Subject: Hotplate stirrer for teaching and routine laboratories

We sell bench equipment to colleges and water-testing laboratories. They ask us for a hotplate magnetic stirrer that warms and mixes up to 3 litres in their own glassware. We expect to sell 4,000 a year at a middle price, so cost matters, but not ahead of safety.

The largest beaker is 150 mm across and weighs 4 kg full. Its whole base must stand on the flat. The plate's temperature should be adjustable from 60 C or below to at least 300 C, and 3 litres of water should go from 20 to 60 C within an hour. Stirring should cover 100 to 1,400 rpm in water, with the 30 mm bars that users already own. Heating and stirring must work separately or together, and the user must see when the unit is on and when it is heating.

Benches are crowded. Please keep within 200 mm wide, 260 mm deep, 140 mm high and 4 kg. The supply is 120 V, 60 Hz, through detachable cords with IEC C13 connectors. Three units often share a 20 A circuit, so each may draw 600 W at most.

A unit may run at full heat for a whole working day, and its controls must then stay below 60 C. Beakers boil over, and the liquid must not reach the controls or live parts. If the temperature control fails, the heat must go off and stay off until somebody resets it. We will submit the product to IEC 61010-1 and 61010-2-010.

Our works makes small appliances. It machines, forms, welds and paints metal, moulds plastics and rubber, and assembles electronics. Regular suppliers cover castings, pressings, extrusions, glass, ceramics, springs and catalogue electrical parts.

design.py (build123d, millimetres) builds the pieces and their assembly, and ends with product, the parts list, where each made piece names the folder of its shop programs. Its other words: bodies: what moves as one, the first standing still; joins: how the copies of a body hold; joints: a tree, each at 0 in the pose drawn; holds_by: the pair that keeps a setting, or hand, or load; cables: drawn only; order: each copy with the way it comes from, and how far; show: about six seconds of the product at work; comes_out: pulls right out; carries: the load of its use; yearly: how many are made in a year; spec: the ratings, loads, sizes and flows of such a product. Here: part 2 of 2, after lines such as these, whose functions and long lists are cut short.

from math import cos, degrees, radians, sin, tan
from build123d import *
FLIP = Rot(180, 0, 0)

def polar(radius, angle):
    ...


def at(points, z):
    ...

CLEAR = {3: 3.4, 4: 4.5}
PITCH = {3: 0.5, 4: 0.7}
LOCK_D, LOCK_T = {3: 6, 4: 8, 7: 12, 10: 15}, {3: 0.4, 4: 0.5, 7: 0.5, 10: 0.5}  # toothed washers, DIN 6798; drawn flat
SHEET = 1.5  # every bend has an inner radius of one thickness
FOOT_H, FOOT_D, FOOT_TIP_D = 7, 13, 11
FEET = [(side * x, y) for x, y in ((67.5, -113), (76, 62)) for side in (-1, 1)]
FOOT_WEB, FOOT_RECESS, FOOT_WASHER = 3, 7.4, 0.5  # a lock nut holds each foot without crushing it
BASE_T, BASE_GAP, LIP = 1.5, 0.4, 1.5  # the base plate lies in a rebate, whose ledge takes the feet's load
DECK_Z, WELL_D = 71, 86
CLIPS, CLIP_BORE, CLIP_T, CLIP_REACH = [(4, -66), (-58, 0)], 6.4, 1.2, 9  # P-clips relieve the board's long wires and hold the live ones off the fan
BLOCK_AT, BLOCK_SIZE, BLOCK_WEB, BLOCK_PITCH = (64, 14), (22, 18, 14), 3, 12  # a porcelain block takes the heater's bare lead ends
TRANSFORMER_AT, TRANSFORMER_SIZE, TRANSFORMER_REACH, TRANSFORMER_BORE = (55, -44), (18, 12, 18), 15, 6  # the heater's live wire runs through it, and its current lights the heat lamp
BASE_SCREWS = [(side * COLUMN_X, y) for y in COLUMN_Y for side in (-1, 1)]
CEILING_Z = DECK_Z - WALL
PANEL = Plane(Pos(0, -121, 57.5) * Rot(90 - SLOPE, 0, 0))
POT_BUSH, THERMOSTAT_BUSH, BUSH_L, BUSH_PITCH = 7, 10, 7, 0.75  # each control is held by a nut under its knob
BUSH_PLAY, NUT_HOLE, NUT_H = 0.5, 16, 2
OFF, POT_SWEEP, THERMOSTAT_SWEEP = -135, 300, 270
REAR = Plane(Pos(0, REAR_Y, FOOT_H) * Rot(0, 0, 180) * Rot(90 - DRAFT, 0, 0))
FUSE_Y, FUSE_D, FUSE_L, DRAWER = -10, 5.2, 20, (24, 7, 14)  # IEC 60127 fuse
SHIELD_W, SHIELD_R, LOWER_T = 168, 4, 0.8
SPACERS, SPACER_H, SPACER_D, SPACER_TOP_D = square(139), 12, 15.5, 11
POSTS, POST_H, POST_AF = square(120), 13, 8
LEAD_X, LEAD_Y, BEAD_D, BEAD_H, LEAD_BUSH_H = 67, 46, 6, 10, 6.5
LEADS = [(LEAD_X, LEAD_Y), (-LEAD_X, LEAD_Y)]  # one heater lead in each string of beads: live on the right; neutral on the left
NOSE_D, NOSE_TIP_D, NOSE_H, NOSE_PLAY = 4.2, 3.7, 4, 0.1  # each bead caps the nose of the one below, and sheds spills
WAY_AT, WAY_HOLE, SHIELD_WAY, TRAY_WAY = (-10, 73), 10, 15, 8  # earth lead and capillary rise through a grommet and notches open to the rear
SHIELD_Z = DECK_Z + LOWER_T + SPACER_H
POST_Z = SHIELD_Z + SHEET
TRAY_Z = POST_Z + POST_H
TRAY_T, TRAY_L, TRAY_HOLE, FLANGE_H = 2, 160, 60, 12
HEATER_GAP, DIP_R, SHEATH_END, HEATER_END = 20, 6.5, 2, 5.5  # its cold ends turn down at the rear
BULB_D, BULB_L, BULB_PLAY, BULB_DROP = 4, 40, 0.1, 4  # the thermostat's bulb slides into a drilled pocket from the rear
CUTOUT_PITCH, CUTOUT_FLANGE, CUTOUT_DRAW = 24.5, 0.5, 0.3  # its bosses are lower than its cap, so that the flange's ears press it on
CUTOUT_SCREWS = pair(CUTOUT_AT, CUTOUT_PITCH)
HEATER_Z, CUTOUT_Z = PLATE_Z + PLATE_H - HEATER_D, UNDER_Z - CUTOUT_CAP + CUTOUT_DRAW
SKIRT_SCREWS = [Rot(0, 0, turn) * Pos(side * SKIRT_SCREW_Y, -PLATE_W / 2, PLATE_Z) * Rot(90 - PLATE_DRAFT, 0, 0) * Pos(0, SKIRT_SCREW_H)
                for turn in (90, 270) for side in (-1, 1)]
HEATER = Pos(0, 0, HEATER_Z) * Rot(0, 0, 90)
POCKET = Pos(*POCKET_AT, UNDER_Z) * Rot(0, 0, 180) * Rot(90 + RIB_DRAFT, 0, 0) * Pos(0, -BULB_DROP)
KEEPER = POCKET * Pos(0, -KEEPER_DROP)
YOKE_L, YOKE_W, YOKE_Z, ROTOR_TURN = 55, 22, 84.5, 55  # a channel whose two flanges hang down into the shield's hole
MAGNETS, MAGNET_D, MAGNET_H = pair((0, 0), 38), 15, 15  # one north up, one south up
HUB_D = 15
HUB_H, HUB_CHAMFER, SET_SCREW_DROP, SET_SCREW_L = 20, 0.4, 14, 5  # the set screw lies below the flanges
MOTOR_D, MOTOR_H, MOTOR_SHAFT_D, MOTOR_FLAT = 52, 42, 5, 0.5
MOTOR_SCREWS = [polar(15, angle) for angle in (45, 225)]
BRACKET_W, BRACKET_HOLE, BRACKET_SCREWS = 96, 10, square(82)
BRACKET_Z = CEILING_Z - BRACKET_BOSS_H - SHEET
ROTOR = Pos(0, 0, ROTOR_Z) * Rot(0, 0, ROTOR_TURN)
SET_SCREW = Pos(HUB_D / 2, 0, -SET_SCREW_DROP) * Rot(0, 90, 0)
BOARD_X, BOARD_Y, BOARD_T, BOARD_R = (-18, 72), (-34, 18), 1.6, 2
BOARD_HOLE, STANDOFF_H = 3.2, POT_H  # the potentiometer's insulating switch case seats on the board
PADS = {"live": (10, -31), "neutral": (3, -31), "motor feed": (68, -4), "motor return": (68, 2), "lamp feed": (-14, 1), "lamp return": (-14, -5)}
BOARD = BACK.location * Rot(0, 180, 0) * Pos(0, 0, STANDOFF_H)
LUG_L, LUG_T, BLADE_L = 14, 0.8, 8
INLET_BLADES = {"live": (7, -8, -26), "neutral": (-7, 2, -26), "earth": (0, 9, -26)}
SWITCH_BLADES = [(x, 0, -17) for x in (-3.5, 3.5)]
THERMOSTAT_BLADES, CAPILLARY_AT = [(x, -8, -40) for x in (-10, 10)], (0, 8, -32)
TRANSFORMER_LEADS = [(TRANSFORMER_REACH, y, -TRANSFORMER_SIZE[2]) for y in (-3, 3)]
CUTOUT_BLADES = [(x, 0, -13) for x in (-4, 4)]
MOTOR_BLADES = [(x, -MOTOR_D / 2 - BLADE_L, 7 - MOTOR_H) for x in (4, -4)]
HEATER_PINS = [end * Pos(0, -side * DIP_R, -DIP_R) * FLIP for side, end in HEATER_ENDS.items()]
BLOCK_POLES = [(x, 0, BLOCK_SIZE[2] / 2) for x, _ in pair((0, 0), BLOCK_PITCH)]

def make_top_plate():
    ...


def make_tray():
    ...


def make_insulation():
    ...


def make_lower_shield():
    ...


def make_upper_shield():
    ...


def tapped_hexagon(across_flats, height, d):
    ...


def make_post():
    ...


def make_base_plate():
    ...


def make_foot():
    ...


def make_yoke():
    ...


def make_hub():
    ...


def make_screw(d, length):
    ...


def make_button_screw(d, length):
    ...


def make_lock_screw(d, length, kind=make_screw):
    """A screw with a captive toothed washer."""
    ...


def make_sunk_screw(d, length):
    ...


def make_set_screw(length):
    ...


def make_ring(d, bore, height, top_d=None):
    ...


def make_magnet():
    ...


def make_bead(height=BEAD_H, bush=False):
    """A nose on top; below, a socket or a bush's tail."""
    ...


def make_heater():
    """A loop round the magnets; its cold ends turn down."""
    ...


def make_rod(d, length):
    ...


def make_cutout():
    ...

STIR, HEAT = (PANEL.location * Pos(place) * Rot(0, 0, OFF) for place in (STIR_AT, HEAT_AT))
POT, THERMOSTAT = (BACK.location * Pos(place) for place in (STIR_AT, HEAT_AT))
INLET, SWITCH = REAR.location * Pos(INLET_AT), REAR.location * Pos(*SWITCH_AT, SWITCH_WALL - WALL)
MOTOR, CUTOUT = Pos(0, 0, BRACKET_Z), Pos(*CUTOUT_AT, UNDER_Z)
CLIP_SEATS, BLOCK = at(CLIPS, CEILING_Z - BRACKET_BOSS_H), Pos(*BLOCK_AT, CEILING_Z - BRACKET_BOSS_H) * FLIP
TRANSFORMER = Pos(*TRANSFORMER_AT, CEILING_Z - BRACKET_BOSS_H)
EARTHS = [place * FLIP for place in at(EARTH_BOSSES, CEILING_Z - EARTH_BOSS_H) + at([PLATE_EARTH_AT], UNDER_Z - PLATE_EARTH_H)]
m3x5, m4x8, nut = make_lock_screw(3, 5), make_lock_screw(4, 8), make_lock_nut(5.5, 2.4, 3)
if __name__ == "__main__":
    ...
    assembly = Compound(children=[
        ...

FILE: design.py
        *[place * FLIP * make_lock_screw(3, 6) for place in at(BRACKET_SCREWS, BRACKET_Z)],  # Bracket screw
        ROTOR * make_hub(),  # Hub-1

        ROTOR * SET_SCREW * Pos(0, 0, SET_SCREW_L - MOTOR_FLAT - (HUB_D - MOTOR_SHAFT_D) / 2) * make_set_screw(SET_SCREW_L),  # Set screw-1
        ROTOR * Pos(0, 0, SHEET) * FLIP * make_yoke(),  # Yoke-1
        *[ROTOR * place * make_magnet() for place in at(MAGNETS, SHEET + MAGNET_H)],  # Magnet
        *[ROTOR * place * make_sunk_screw(3, 20) for place in at(MAGNETS, SHEET + MAGNET_H)],  # Magnet screw
        *[ROTOR * place * FLIP * nut for place in at(MAGNETS, 0)],  # Magnet nut
        Pos(0, 0, DECK_Z) * make_lower_shield(),  # Lower shield-1
        *[place * make_ring(SPACER_D, CLEAR[3], SPACER_H, SPACER_TOP_D) for place in at(SPACERS, DECK_Z + LOWER_T)],  # Spacer
        Pos(0, 0, SHIELD_Z) * make_upper_shield(),  # Upper shield-1
        *[place * make_lock_screw(3, 20) for place in at(SPACERS, POST_Z)],  # Corner screw
        *[place * make_post() for place in at(POSTS, POST_Z)],  # Post
        *[place * FLIP * m4x8 for place in at(POSTS, SHIELD_Z)],  # Post screw
        *[place * make_bead(LEAD_BUSH_H, bush=True) for place in at(LEADS, DECK_Z)],  # Lead bush
        *[place * make_bead() for k in (0, 1) for place in at(LEADS, DECK_Z + LEAD_BUSH_H + k * BEAD_H)],  # Bead
        Pos(0, 0, TRAY_Z) * make_tray(),  # Tray-1
        *[place * m4x8 for place in at(POSTS, TRAY_Z + TRAY_T)],  # Tray screw
        Pos(0, 0, TRAY_Z + TRAY_T) * make_insulation(),  # Insulation-1
        Location() * make_top_plate(),  # Top plate-1
        HEATER * make_heater(),  # Heater-1
        POCKET * Pos(0, 0, -BULB_L / 2) * Rot(0, 90, 0) * make_rod(BULB_D, BULB_L),  # Sensor bulb-1
        KEEPER * m3x5,  # Bulb screw-1
        CUTOUT * make_cutout(),  # Thermal cut-out-1
        *[place * FLIP * m3x5 for place in at(CUTOUT_SCREWS, CUTOUT_Z - CUTOUT_FLANGE)],  # Cut-out screw
        *[place * make_lock_screw(3, 10) for place in SKIRT_SCREWS],  # Skirt screw
        Pos(0, 0, FOOT_H) * make_base_plate(),  # Base plate-1

        *[place * FLIP * make_lock_screw(3, 8, make_button_screw) for place in at(BASE_SCREWS, FOOT_H)],  # Base screw
        *[place * make_foot() for place in at(FEET, 0)],  # Foot
        *[place * FLIP * make_ring(7, 3.2, FOOT_WASHER) for place in at(FEET, FOOT_H - FOOT_WEB)],  # Foot washer
        *[place * FLIP * make_screw(3, 10) for place in at(FEET, FOOT_H - FOOT_WEB - FOOT_WASHER)],  # Foot screw
        *[place * tapped_hexagon(5.5, 4, 3) for place in at(FEET, FOOT_H + BASE_T)],  # Foot nut
    ])


def copies(name, count):
    return [f"{name}-{k + 1}" for k in range(count)]


def earth(k):
    """One earth point, a copy a step."""
    return [[f"Earth {name}-{k}"] for name in ("washer", "lug", "spring washer", "screw")]


def point(place, offset=(0, 0, 0)):
    return (place * Pos(offset)).position


def off_board(name):
    """A wire's pad, and a point that leads straight off it."""
    return [point(BOARD, (*PADS[name], BOARD_T + h)) for h in (0, 20)]


def clipped(k, slot):
    """Through a clip from front to rear, in one of five places round its bore."""
    x, z = polar(2, 72 * slot)
    return [point(CLIP_SEATS[k], (x - CLIP_REACH, y, z - CLIP_BORE / 2 - CLIP_T)) for y in (-6, 0, 6)]


def pad(name):
    """From a wire's pad on the board up through the front clip."""
    way = clipped(0, list(PADS).index(name))
    return [*off_board(name), way[0] + Vector(0, -7, -8), *way]


def blade(place, tip):
    """A terminal's tip, and a point that leads straight off it."""
    return [point(place, tip), point(place * Pos(tip), (0, 0, -8))]


def pole(k, way):
    """A mouth of the terminal block, at its front (-1) or rear (1), and a point that leads straight off it."""
    return [point(BLOCK, BLOCK_POLES[k]) + Vector(0, way * (BLOCK_SIZE[1] / 2 + reach), 0) for reach in (0, 8)]


def riser(place, shift=0):
    """Up from the housing to the room over the tray."""
    return [(place[0], place[1] + shift, z) for z in (CEILING_Z - 7, CEILING_Z - 2, TRAY_Z, TRAY_Z + NOSE_H - 1, TRAY_Z + NOSE_H + 1)]


def wire(finish, *route, d=2.3):
    spots = [Vector(p) for p in route]
    ways = [(after - before).normalized() for before, after in zip(spots[:1] + spots, spots[1:] + spots[-1:])]
    return {"d": d, "finish": finish, "through": [["frame", spot, way] for spot, way in zip(spots, ways)]}


def made(folder, material, finish):
    return {"folder": folder, "material": material, "finish": finish}


def bought(name, finish, material, **more):
    return {"bought": name, "finish": finish, "material": material, **more}


def thread(d, start, end, male=False, pitch=None):
    return {"male": male, "d": d, "pitch": pitch or PITCH[d], "from": start, "to": end}


def fastener(name, *threads):
    return bought(name, "stainless steel", STAINLESS, **({"threads": list(threads)} if threads else {}))

def lock_screw(d, length, head="pan"):
    return fastener(f"{head} head screw M{d}x{length} A2 with captive toothed washer", thread(d, (0, 0, 0), (0, 0, LOCK_T[d] - length), True))


STAINLESS = "stainless steel 304"
HOT_WIRE_D = 1.6  # 0.8 nickel wire in a glass sleeve; the wires in the housing are 0.75 mm2 copper in PVC
EARTH_WIRE_D = 2.8  # 1.5 mm2 nickel-plated copper in mica and glass braid
POT_UNIT = "potentiometer 16 mm 50k linear with 250 V 1 A off switch"
THERMOSTAT_UNIT = "capillary thermostat 50 to 350 C, 2 poles, 400 V 16 A, with off position and central fixing"
INLET_UNIT = "IEC C14 inlet 250 V 10 A with fuse drawer and countersunk ears"
MOTOR_UNIT = "permanent-magnet DC motor 12 V 4 W 2300 rpm, class B, ball bearings, with suppression chokes and capacitors"
OUT, IN, ABOVE, BELOW, BEHIND = PANEL.z_dir, -PANEL.z_dir, (0, 0, 1), (0, 0, -1), REAR.z_dir
LUGS = [point(place, (LUG_L, 0, LOCK_T[4] + 2)) for place in EARTHS]
PINS = [point(HEATER * place, (0, 0, HEATER_END)) for place in HEATER_PINS]

product = {
    "name": "Hotplate magnetic stirrer",
    "yearly": 4000,
    "pieces": {
        "Housing": made("housing", "aluminium A380", "#cdc8ba paint"),
        "Top plate": made("top_plate", "aluminium A380", "aluminium"),
        "Insulation": made("insulation", "felt", "white felt"),  # glass-fibre needle felt, good to 550 C
        "Tray": made("tray", STAINLESS, "stainless steel"),  # quarter-hard, for its sprung arms
        "Post": made("post", "stainless steel 303", "blackened steel"),
        "Upper shield": made("upper_shield", STAINLESS, "stainless steel"),
        "Lower shield": made("lower_shield", STAINLESS, "stainless steel"),
        "Base plate": made("base_plate", "galvanised steel DX51D", "zinc steel"),
        "Foot": made("foot", "rubber NBR", "black rubber"),
        "Overlay": made("overlay", "PC", "#701f24 plastic"),  # its print, with the hot-surface symbol, isn't drawn
        "Knob": made("knob", "PC-ABS V0", "black plastic"),
        "Knob clip": bought("knob spring clip for a 6 mm flatted shaft, 10 long", "blackened steel", "spring steel", flexible=True),
        "Knob cap": made("knob_cap", "aluminium 5052-H32", "aluminium"),
        "Motor bracket": made("motor_bracket", "steel DC01", "black paint"),
        "Yoke": made("yoke", "steel DC01", "blackened steel"),
        "Hub": made("hub", "mild steel S235", "blackened steel"),
        "Control board": made("control_board", "FR4", "green"),
        "Power supply": bought("AC/DC power supply module IRM-10-12, 120 V to 12 V 0.85 A", "black plastic", "PBT-GF30 V0", grams=40),
        "Potentiometer": bought(POT_UNIT, "zinc steel", "steel", grams=14, threads=[thread(POT_BUSH, (0, 0, BUSH_L), (0, 0, 0), True, BUSH_PITCH)]),
        "Potentiometer shaft": bought(POT_UNIT, "aluminium", "aluminium", grams=2),
        **{name: bought(f"panel nut M{d}x{BUSH_PITCH} with toothed washer", "zinc steel", "steel",  # two loose parts
                        threads=[thread(d, (0, 0, LOCK_T[d] + NUT_H), (0, 0, LOCK_T[d]), pitch=BUSH_PITCH)])
           for name, d in (("Panel nut", POT_BUSH), ("Thermostat nut", THERMOSTAT_BUSH))},
        "Thermostat": bought(THERMOSTAT_UNIT, "white ceramic", "ceramic", grams=55, threads=[thread(THERMOSTAT_BUSH, (0, 0, BUSH_L), (0, 0, 0), True, BUSH_PITCH)]),
        "Thermostat spindle": bought(THERMOSTAT_UNIT, "brass", "brass", grams=6),
        "Sensor bulb": bought(THERMOSTAT_UNIT, "stainless steel", "stainless steel"),
        "Motor": bought(MOTOR_UNIT, "dark grey paint", "steel", grams=340, threads=[thread(4, (*p, 0), (*p, -7)) for p in MOTOR_SCREWS]),
        "Motor shaft": bought(MOTOR_UNIT, "steel", "steel"),
        "Fan": bought("push-on fan wheel 60 mm for a 5 mm shaft", "black plastic", "PA6-GF30 V0"),
        # about 4 mN m on a 30 mm bar, which drags 1 in water at full speed
        "Magnet": bought("alnico 8 magnet 15 x 15, countersunk for M3, paired within 0.1 g", "dark grey paint", "alnico", grams=18),
        "Heater": bought("tubular heater 6.5 mm 120 V 500 W", "stainless steel", "stainless steel", grams=60),
        "Thermal cut-out": bought("ceramic thermal cut-out 400 C, 250 V 10 A, normally closed, manual reset by a long button", "white ceramic", "ceramic", grams=6),
        "Power lamp": bought("green LED, 3 mm", "#66735f plastic", "epoxy"),
        "Heat lamp": bought("red LED, 3 mm", "#8a5650 plastic", "epoxy"),
        "Light pipe": bought("panel light pipe 2.8 x 11.5, smoked", "#77706c plastic", "PC V0"),
        "Mains inlet": bought(INLET_UNIT, "black plastic", "PA6-GF30 V0", grams=14),
        "Fuse drawer": bought(INLET_UNIT, "black plastic", "PA6-GF30 V0"),
        "Fuse": bought("fuse 5 x 20, 250 V 6.3 A", "clear", "glass"),
        "Mains switch": {"bought": "SWITCH rocker"},  # 125 V 10 A; its rocker is drawn fixed
        "Spacer": bought("steatite cone insulator 15.5 x 12", "#e6e2d8 ceramic", "ceramic", grams=4),
        "Bead": bought("steatite nesting bead 6 x 10, bore 2", "#b9aa8c ceramic", "ceramic"),
        "Lead bush": bought("steatite shoulder bush 6 x 6.5, bore 2", "#b9aa8c ceramic", "ceramic"),
        "Terminal block": bought("porcelain terminal block, 2 poles, 250 V 16 A", "white ceramic", "ceramic", grams=12),
        "Current transformer": bought("current transformer 5 A, 1000:1, 5 V output, bore 6, with screw ear and leads", "black plastic", "PA6-GF30 V0", grams=12),
        "Grommet": bought("silicone grommet 7 x 10 for a 3 mm wall", "black rubber", "silicone"),
        "Standoff": bought("hexagon spacer M3 x 14, tapped through", "brass", "brass", threads=[thread(3, (0, 0, STANDOFF_H), (0, 0, 0))]),
        "Earth lug": bought("high-temperature ring terminal M4", "nickel", "nickel"),
        "Earth washer": fastener("toothed lock washer DIN 6798 A4.3"),
        "Earth spring washer": fastener("conical spring washer DIN 6796 4.3"),
        "Cable clip": bought("nylon P-clip 6.4", "white plastic", "PA6"),
        **{name: lock_screw(*size) for size, names in {
            (3, 5): ["Bulb screw", "Cut-out screw"], (3, 6): ["Bracket screw"], (3, 8, "button"): ["Base screw"], (3, 10): ["Skirt screw"],
            (3, 20): ["Corner screw"], (4, 8): ["Motor screw", "Post screw", "Tray screw"]}.items() for name in names},
        **{name: fastener("nut M3 A2 with captive toothed washer", thread(3, (0, 0, LOCK_T[3] + 2.4), (0, 0, LOCK_T[3]))) for name in ("Inlet nut", "Magnet nut")},
        **{name: fastener(size) for size, names in {  # named by their standard's size alone; all are of A2 stainless
            "ISO7045 M3x8": ["Board screw", "Clip screw", "Block screw", "Transformer screw"], "ISO7045 M3x10": ["Foot screw"],
            "ISO7045 M4x10": ["Earth screw"], "ISO10642 M3x10": ["Panel screw", "Inlet screw"],
            "ISO4026 M3x5": ["Set screw"], "ISO7089 M3": ["Foot washer"], "ISO10511 M3": ["Foot nut"]}.items() for name in names},
        "Magnet screw": bought("ISO10642 M3x20", "zinc steel", "bolt steel 23MnB4"),  # steel grows as alnico does, so the preload lasts when hot
    },
    "bodies": {
        "frame": ["Housing-1"],
        "rotor": ["Motor shaft-1", "Fan-1", "Hub-1", "Set screw-1", "Yoke-1", *copies("Magnet", 2), *copies("Magnet screw", 2), *copies("Magnet nut", 2)],
        "drawer": ["Fuse drawer-1", "Fuse-1"],
        "stir knob": ["Potentiometer shaft-1", "Knob-1", "Knob cap-1", "Knob clip-1"],
        "heat knob": ["Thermostat spindle-1", "Knob-2", "Knob cap-2", "Knob clip-2"],
    },
    "joins": [
        ["Overlay-1", "Housing-1", "glue"], ["Knob cap-1", "Knob-1", "glue"], ["Knob cap-2", "Knob-2", "glue"],
        *[[f"Knob clip-{k}", part, "clamp"] for k, shaft in ((1, "Potentiometer shaft-1"), (2, "Thermostat spindle-1")) for part in (f"Knob-{k}", shaft)],
        ["Hub-1", "Yoke-1", "weld"],
        ["Set screw-1", "Hub-1", "glue"],  # thread locker
        ["Fan-1", "Motor shaft-1", "press"],
        ["Top plate-1", "Heater-1", "overmould"],
        *[[pipe, "Housing-1", "glue"] for pipe in copies("Light pipe", 2)],  # clear silicone, which seals the hole
        *[[bush, "Housing-1", "glue"] for bush in copies("Lead bush", 2)],  # silicone, which also fills the bores of bushes and grommet round their leads
        ["Mains switch-1", "Housing-1", "snap"],  # by sprung barbs that aren't drawn
        *[[part, "Control board-1", "solder"] for part in ("Power supply-1", "Potentiometer-1", "Power lamp-1", "Heat lamp-1")],
    ],
    "joints": [  # bearings, end stops, friction and the drawer's catch lie inside the bought units
        {"name": "stir", "type": "hinge", "on": "frame", "moves": "rotor", "at": (0, 0, BRACKET_Z), "axis": BELOW},
        {"name": "speed", "type": "hinge", "on": "frame", "moves": "stir knob", "at": STIR.position, "axis": IN, "range": [0, POT_SWEEP],
         "holds_by": ["Potentiometer shaft-1", "Potentiometer-1"]},
        {"name": "heat", "type": "hinge", "on": "frame", "moves": "heat knob", "at": HEAT.position, "axis": IN, "range": [0, THERMOSTAT_SWEEP],
         "holds_by": ["Thermostat spindle-1", "Thermostat-1"]},
        {"name": "fuse change", "type": "slide", "on": "frame", "moves": "drawer", "at": INLET.position, "axis": BEHIND, "range": [0, DRAWER[2]],
         "comes_out": True, "holds_by": ["Fuse drawer-1", "Mains inlet-1"]},
    ],
    "cables": [  # their ends are push-on and screw terminals in the housing and spot welds in the plate
        wire("brown plastic", *blade(INLET, INLET_BLADES["live"]), *blade(SWITCH, SWITCH_BLADES[0])[::-1]),
        wire("brown plastic", *pad("live"), (-14, -51, 58), (-54, -32, 56), *clipped(1, 0), (-52, 30, 48), *blade(SWITCH, SWITCH_BLADES[1])[::-1]),
        wire("blue plastic", *pad("neutral"), (8, -52, 58), (48, -26, 56), *pole(0, -1)[::-1]),
        wire("green plastic", *blade(INLET, INLET_BLADES["earth"]), (8, 58, 54), LUGS[0]),
        wire("green fabric", LUGS[1], (-31, 59, 52), (-25, 70, 51), (-13, 71.5, 53), *riser(WAY_AT, -1.5), (-16, 70.5, 106.5), LUGS[2], d=EARTH_WIRE_D),
        wire("brown plastic", *blade(SWITCH, SWITCH_BLADES[1]), (-55, 30, 46), *clipped(1, 3)[::-1], (-57, -33, 54), (-15, -53, 54), *clipped(0, 4)[::-1],
             (-1, -79, 52), (14, -72, 29), *blade(THERMOSTAT, THERMOSTAT_BLADES[0])[::-1]),
        wire("orange plastic", *off_board("lamp feed"), (24, -68, 42), (44, -64, 40), *blade(TRANSFORMER, TRANSFORMER_LEADS[0])[::-1]),
        wire("orange plastic", *off_board("lamp return"), (18, -62, 44), (42, -58, 46), *blade(TRANSFORMER, TRANSFORMER_LEADS[1])[::-1]),
        wire("red plastic", *blade(THERMOSTAT, THERMOSTAT_BLADES[1]), (70, -62, 52),
             *[point(TRANSFORMER, (TRANSFORMER_REACH, y, -TRANSFORMER_SIZE[2] / 2)) for y in (-8, 0, 8)], *pole(1, -1)[::-1]),
        wire("white fabric", *pole(1, 1), (68, 41, 56), *riser(LEADS[0]), (61, 52, 106), point(CUTOUT, CUTOUT_BLADES[1]), d=HOT_WIRE_D),
        wire("white fabric", point(CUTOUT, CUTOUT_BLADES[0]), (26, 59, 104), PINS[0], d=HOT_WIRE_D),
        wire("white fabric", PINS[1], (-36, 49, 104), (-60, 46, 105.5), *riser(LEADS[1])[::-1], (-54, 46, 49), (40, 46, 51), *pole(0, 1)[::-1], d=HOT_WIRE_D),
        wire("blue plastic", *pole(0, -1), (53, -4, 46), (50, 34, 38), *blade(INLET, INLET_BLADES["neutral"])[::-1]),
        wire("black plastic", *pad("motor feed"), (2, -50, 46), point(MOTOR, MOTOR_BLADES[0]) + Vector(0, -7, 2), point(MOTOR, MOTOR_BLADES[0])),
        wire("black plastic", *pad("motor return"), (-6, -50, 46), point(MOTOR, MOTOR_BLADES[1]) + Vector(0, -7, 2), point(MOTOR, MOTOR_BLADES[1])),
        wire("white fabric", *blade(THERMOSTAT, CAPILLARY_AT), (20, -60, 35), (-48, -50, 35), (-60, 30, 40), (-46, 68, 46), (-16, 75, 47), *riser(WAY_AT, 1.5),
             (-17, 78, 105), (-40, 78.5, 105), (-57, 79, 106), (-63, 81, 110), point(POCKET, (0, 0, 5)), point(POCKET), d=1.4),
    ],
    "order": [
        {"put": ["Housing-1"]},
        {"put": ["Grommet-1"], "from": ABOVE, "travel": 10},
        {"group": "controls", "steps": [
            {"put": ["Control board-1"]},
            {"put": ["Power supply-1"], "from": IN, "travel": 10},
            {"put": ["Potentiometer-1", "Potentiometer shaft-1"], "from": OUT, "travel": 10},
            {"put": ["Power lamp-1", "Heat lamp-1", *copies("Standoff", 4)], "from": OUT, "travel": 10},
            {"put": copies("Board screw", 4), "from": IN, "travel": 10}]},
        {"put": ["@controls"], "path": [IN * 24, (0, 0, -80)]},
        {"put": ["Thermostat-1", "Thermostat spindle-1"], "path": [IN * 24, (0, 0, -80)]},
        {"put": [*copies("Panel screw", 4), "Thermostat nut-1", "Panel nut-1", *copies("Light pipe", 2)], "from": OUT, "travel": 25},
        {"put": ["Overlay-1"], "from": OUT, "travel": 25},
        *[step for k in (1, 2) for step in (
            {"group": f"knob {k}", "steps": [
                {"put": [f"Knob-{k}"]},
                {"put": [f"Knob clip-{k}"], "from": IN, "travel": 20},
                {"put": [f"Knob cap-{k}"], "from": OUT, "travel": 10}]},
            {"put": [f"@knob {k}"], "from": OUT, "travel": 25})],
        {"put": ["Mains inlet-1", "Mains switch-1"], "from": BEHIND, "travel": 35},
        # the drawer comes in its inlet, and is pulled to take the fuse
        {"group": "fuse", "steps": [{"put": ["Fuse drawer-1"]}, {"put": ["Fuse-1"], "from": REAR.y_dir, "travel": 10}]},
        {"put": ["@fuse"], "from": BEHIND, "travel": 20},
        {"put": copies("Inlet screw", 2), "from": BEHIND, "travel": 15},
        {"put": copies("Inlet nut", 2), "path": [BEHIND * -30, (0, 0, -50)]},
        *[{"put": parts, "from": BELOW, "travel": 70} for parts in (
            [*copies("Cable clip", 2), "Terminal block-1", "Current transformer-1"], [*copies("Clip screw", 2), "Block screw-1", "Transformer screw-1"], *earth(1))],
        {"group": "drive", "steps": [
            {"put": ["Motor bracket-1"]},
            {"put": ["Motor-1", "Motor shaft-1"], "from": BELOW, "travel": 30},
            {"put": ["Fan-1"], "from": BELOW, "travel": 10},
            {"put": copies("Motor screw", 2), "from": ABOVE, "travel": 30}]},
        {"put": ["@drive"], "from": BELOW, "travel": 90},
        {"put": copies("Bracket screw", 4), "from": BELOW, "travel": 70},
        {"group": "magnet rotor", "steps": [
            {"put": ["Yoke-1"]},
            {"put": ["Hub-1"], "from": BELOW, "travel": 15},
            {"put": copies("Magnet", 2), "from": ABOVE, "travel": 15},
            {"put": copies("Magnet screw", 2), "from": ABOVE, "travel": 35},
            {"put": copies("Magnet nut", 2), "from": BELOW, "travel": 15}]},
        {"put": ["@magnet rotor"], "from": ABOVE, "travel": 30},
        {"put": ["Set screw-1"], "from": (*polar(1, ROTOR_TURN), 0), "travel": 30},
        {"put": ["Lower shield-1"], "from": ABOVE, "travel": 50},
        {"put": copies("Spacer", 4), "from": ABOVE, "travel": 20},
        {"group": "shield", "steps": [
            {"put": ["Upper shield-1"]},
            {"put": copies("Post", 4), "from": ABOVE, "travel": 10},
            {"put": copies("Post screw", 4), "from": BELOW, "travel": 10}]},
        {"put": ["@shield"], "from": ABOVE, "travel": 40},
        {"put": copies("Corner screw", 4), "from": ABOVE, "travel": 30},
        *[{"put": [f"{name}-{k}", f"{name}-{k + 1}"], "from": ABOVE, "travel": 35} for name, k in (("Lead bush", 1), ("Bead", 1), ("Bead", 3))],
        {"put": ["Tray-1"], "from": ABOVE, "travel": 25},
        {"put": copies("Tray screw", 4), "from": ABOVE, "travel": 20},
        {"put": ["Insulation-1"], "from": ABOVE, "travel": 20},
        {"group": "hotplate", "steps": [
            {"put": ["Heater-1"]},
            {"put": ["Top plate-1"], "from": ABOVE, "travel": 25},
            *[{"put": parts, "from": BELOW, "travel": 25} for parts in (["Thermal cut-out-1"], copies("Cut-out screw", 2), *earth(3))]]},
        {"put": ["@hotplate"], "from": ABOVE, "travel": 30},  # the leads' bare ends go down the beads, the earth lead through the grommet
        *[{"put": copies("Skirt screw", 4)[k:k + 2], "from": Plane(SKIRT_SCREWS[k]).z_dir, "travel": 15} for k in (0, 2)],
        *[{"put": parts, "from": BELOW, "travel": 70} for parts in earth(2)],
        # the bulb, on its thermostat's capillary, comes up through the grommet and out at the rear
        *[{"put": [part], "from": Plane(POCKET).z_dir, "travel": 60} for part in ("Sensor bulb-1", "Bulb screw-1")],
        {"group": "base", "steps": [
            {"put": ["Base plate-1"]},
            *[{"put": copies(name, 4), "from": BELOW, "travel": 15} for name in ("Foot", "Foot washer", "Foot screw")],
            {"put": copies("Foot nut", 4), "from": ABOVE, "travel": 10}]},
        {"put": ["@base"], "from": BELOW, "travel": 15},
        {"put": copies("Base screw", 6), "from": BELOW, "travel": 20},
    ],
    "show": [
        {"move": {"heat": 180}, "seconds": 1},
        {"light": True, "seconds": 0.5},
        {"move": {"speed": 200, "stir": 360}, "seconds": 1.5},
        {"move": {"stir": 2520}, "seconds": 3, "steady": True},
    ],
    "carries": [{"on": ["Top plate-1"], "newtons": 40}],  # 3 litres and their vessel
    "spec": {"volts": 120, "watts": 505, "hot": {"Heater-1": 400, "Top plate-1": 350}, "size": [175, 231, 122]},
}
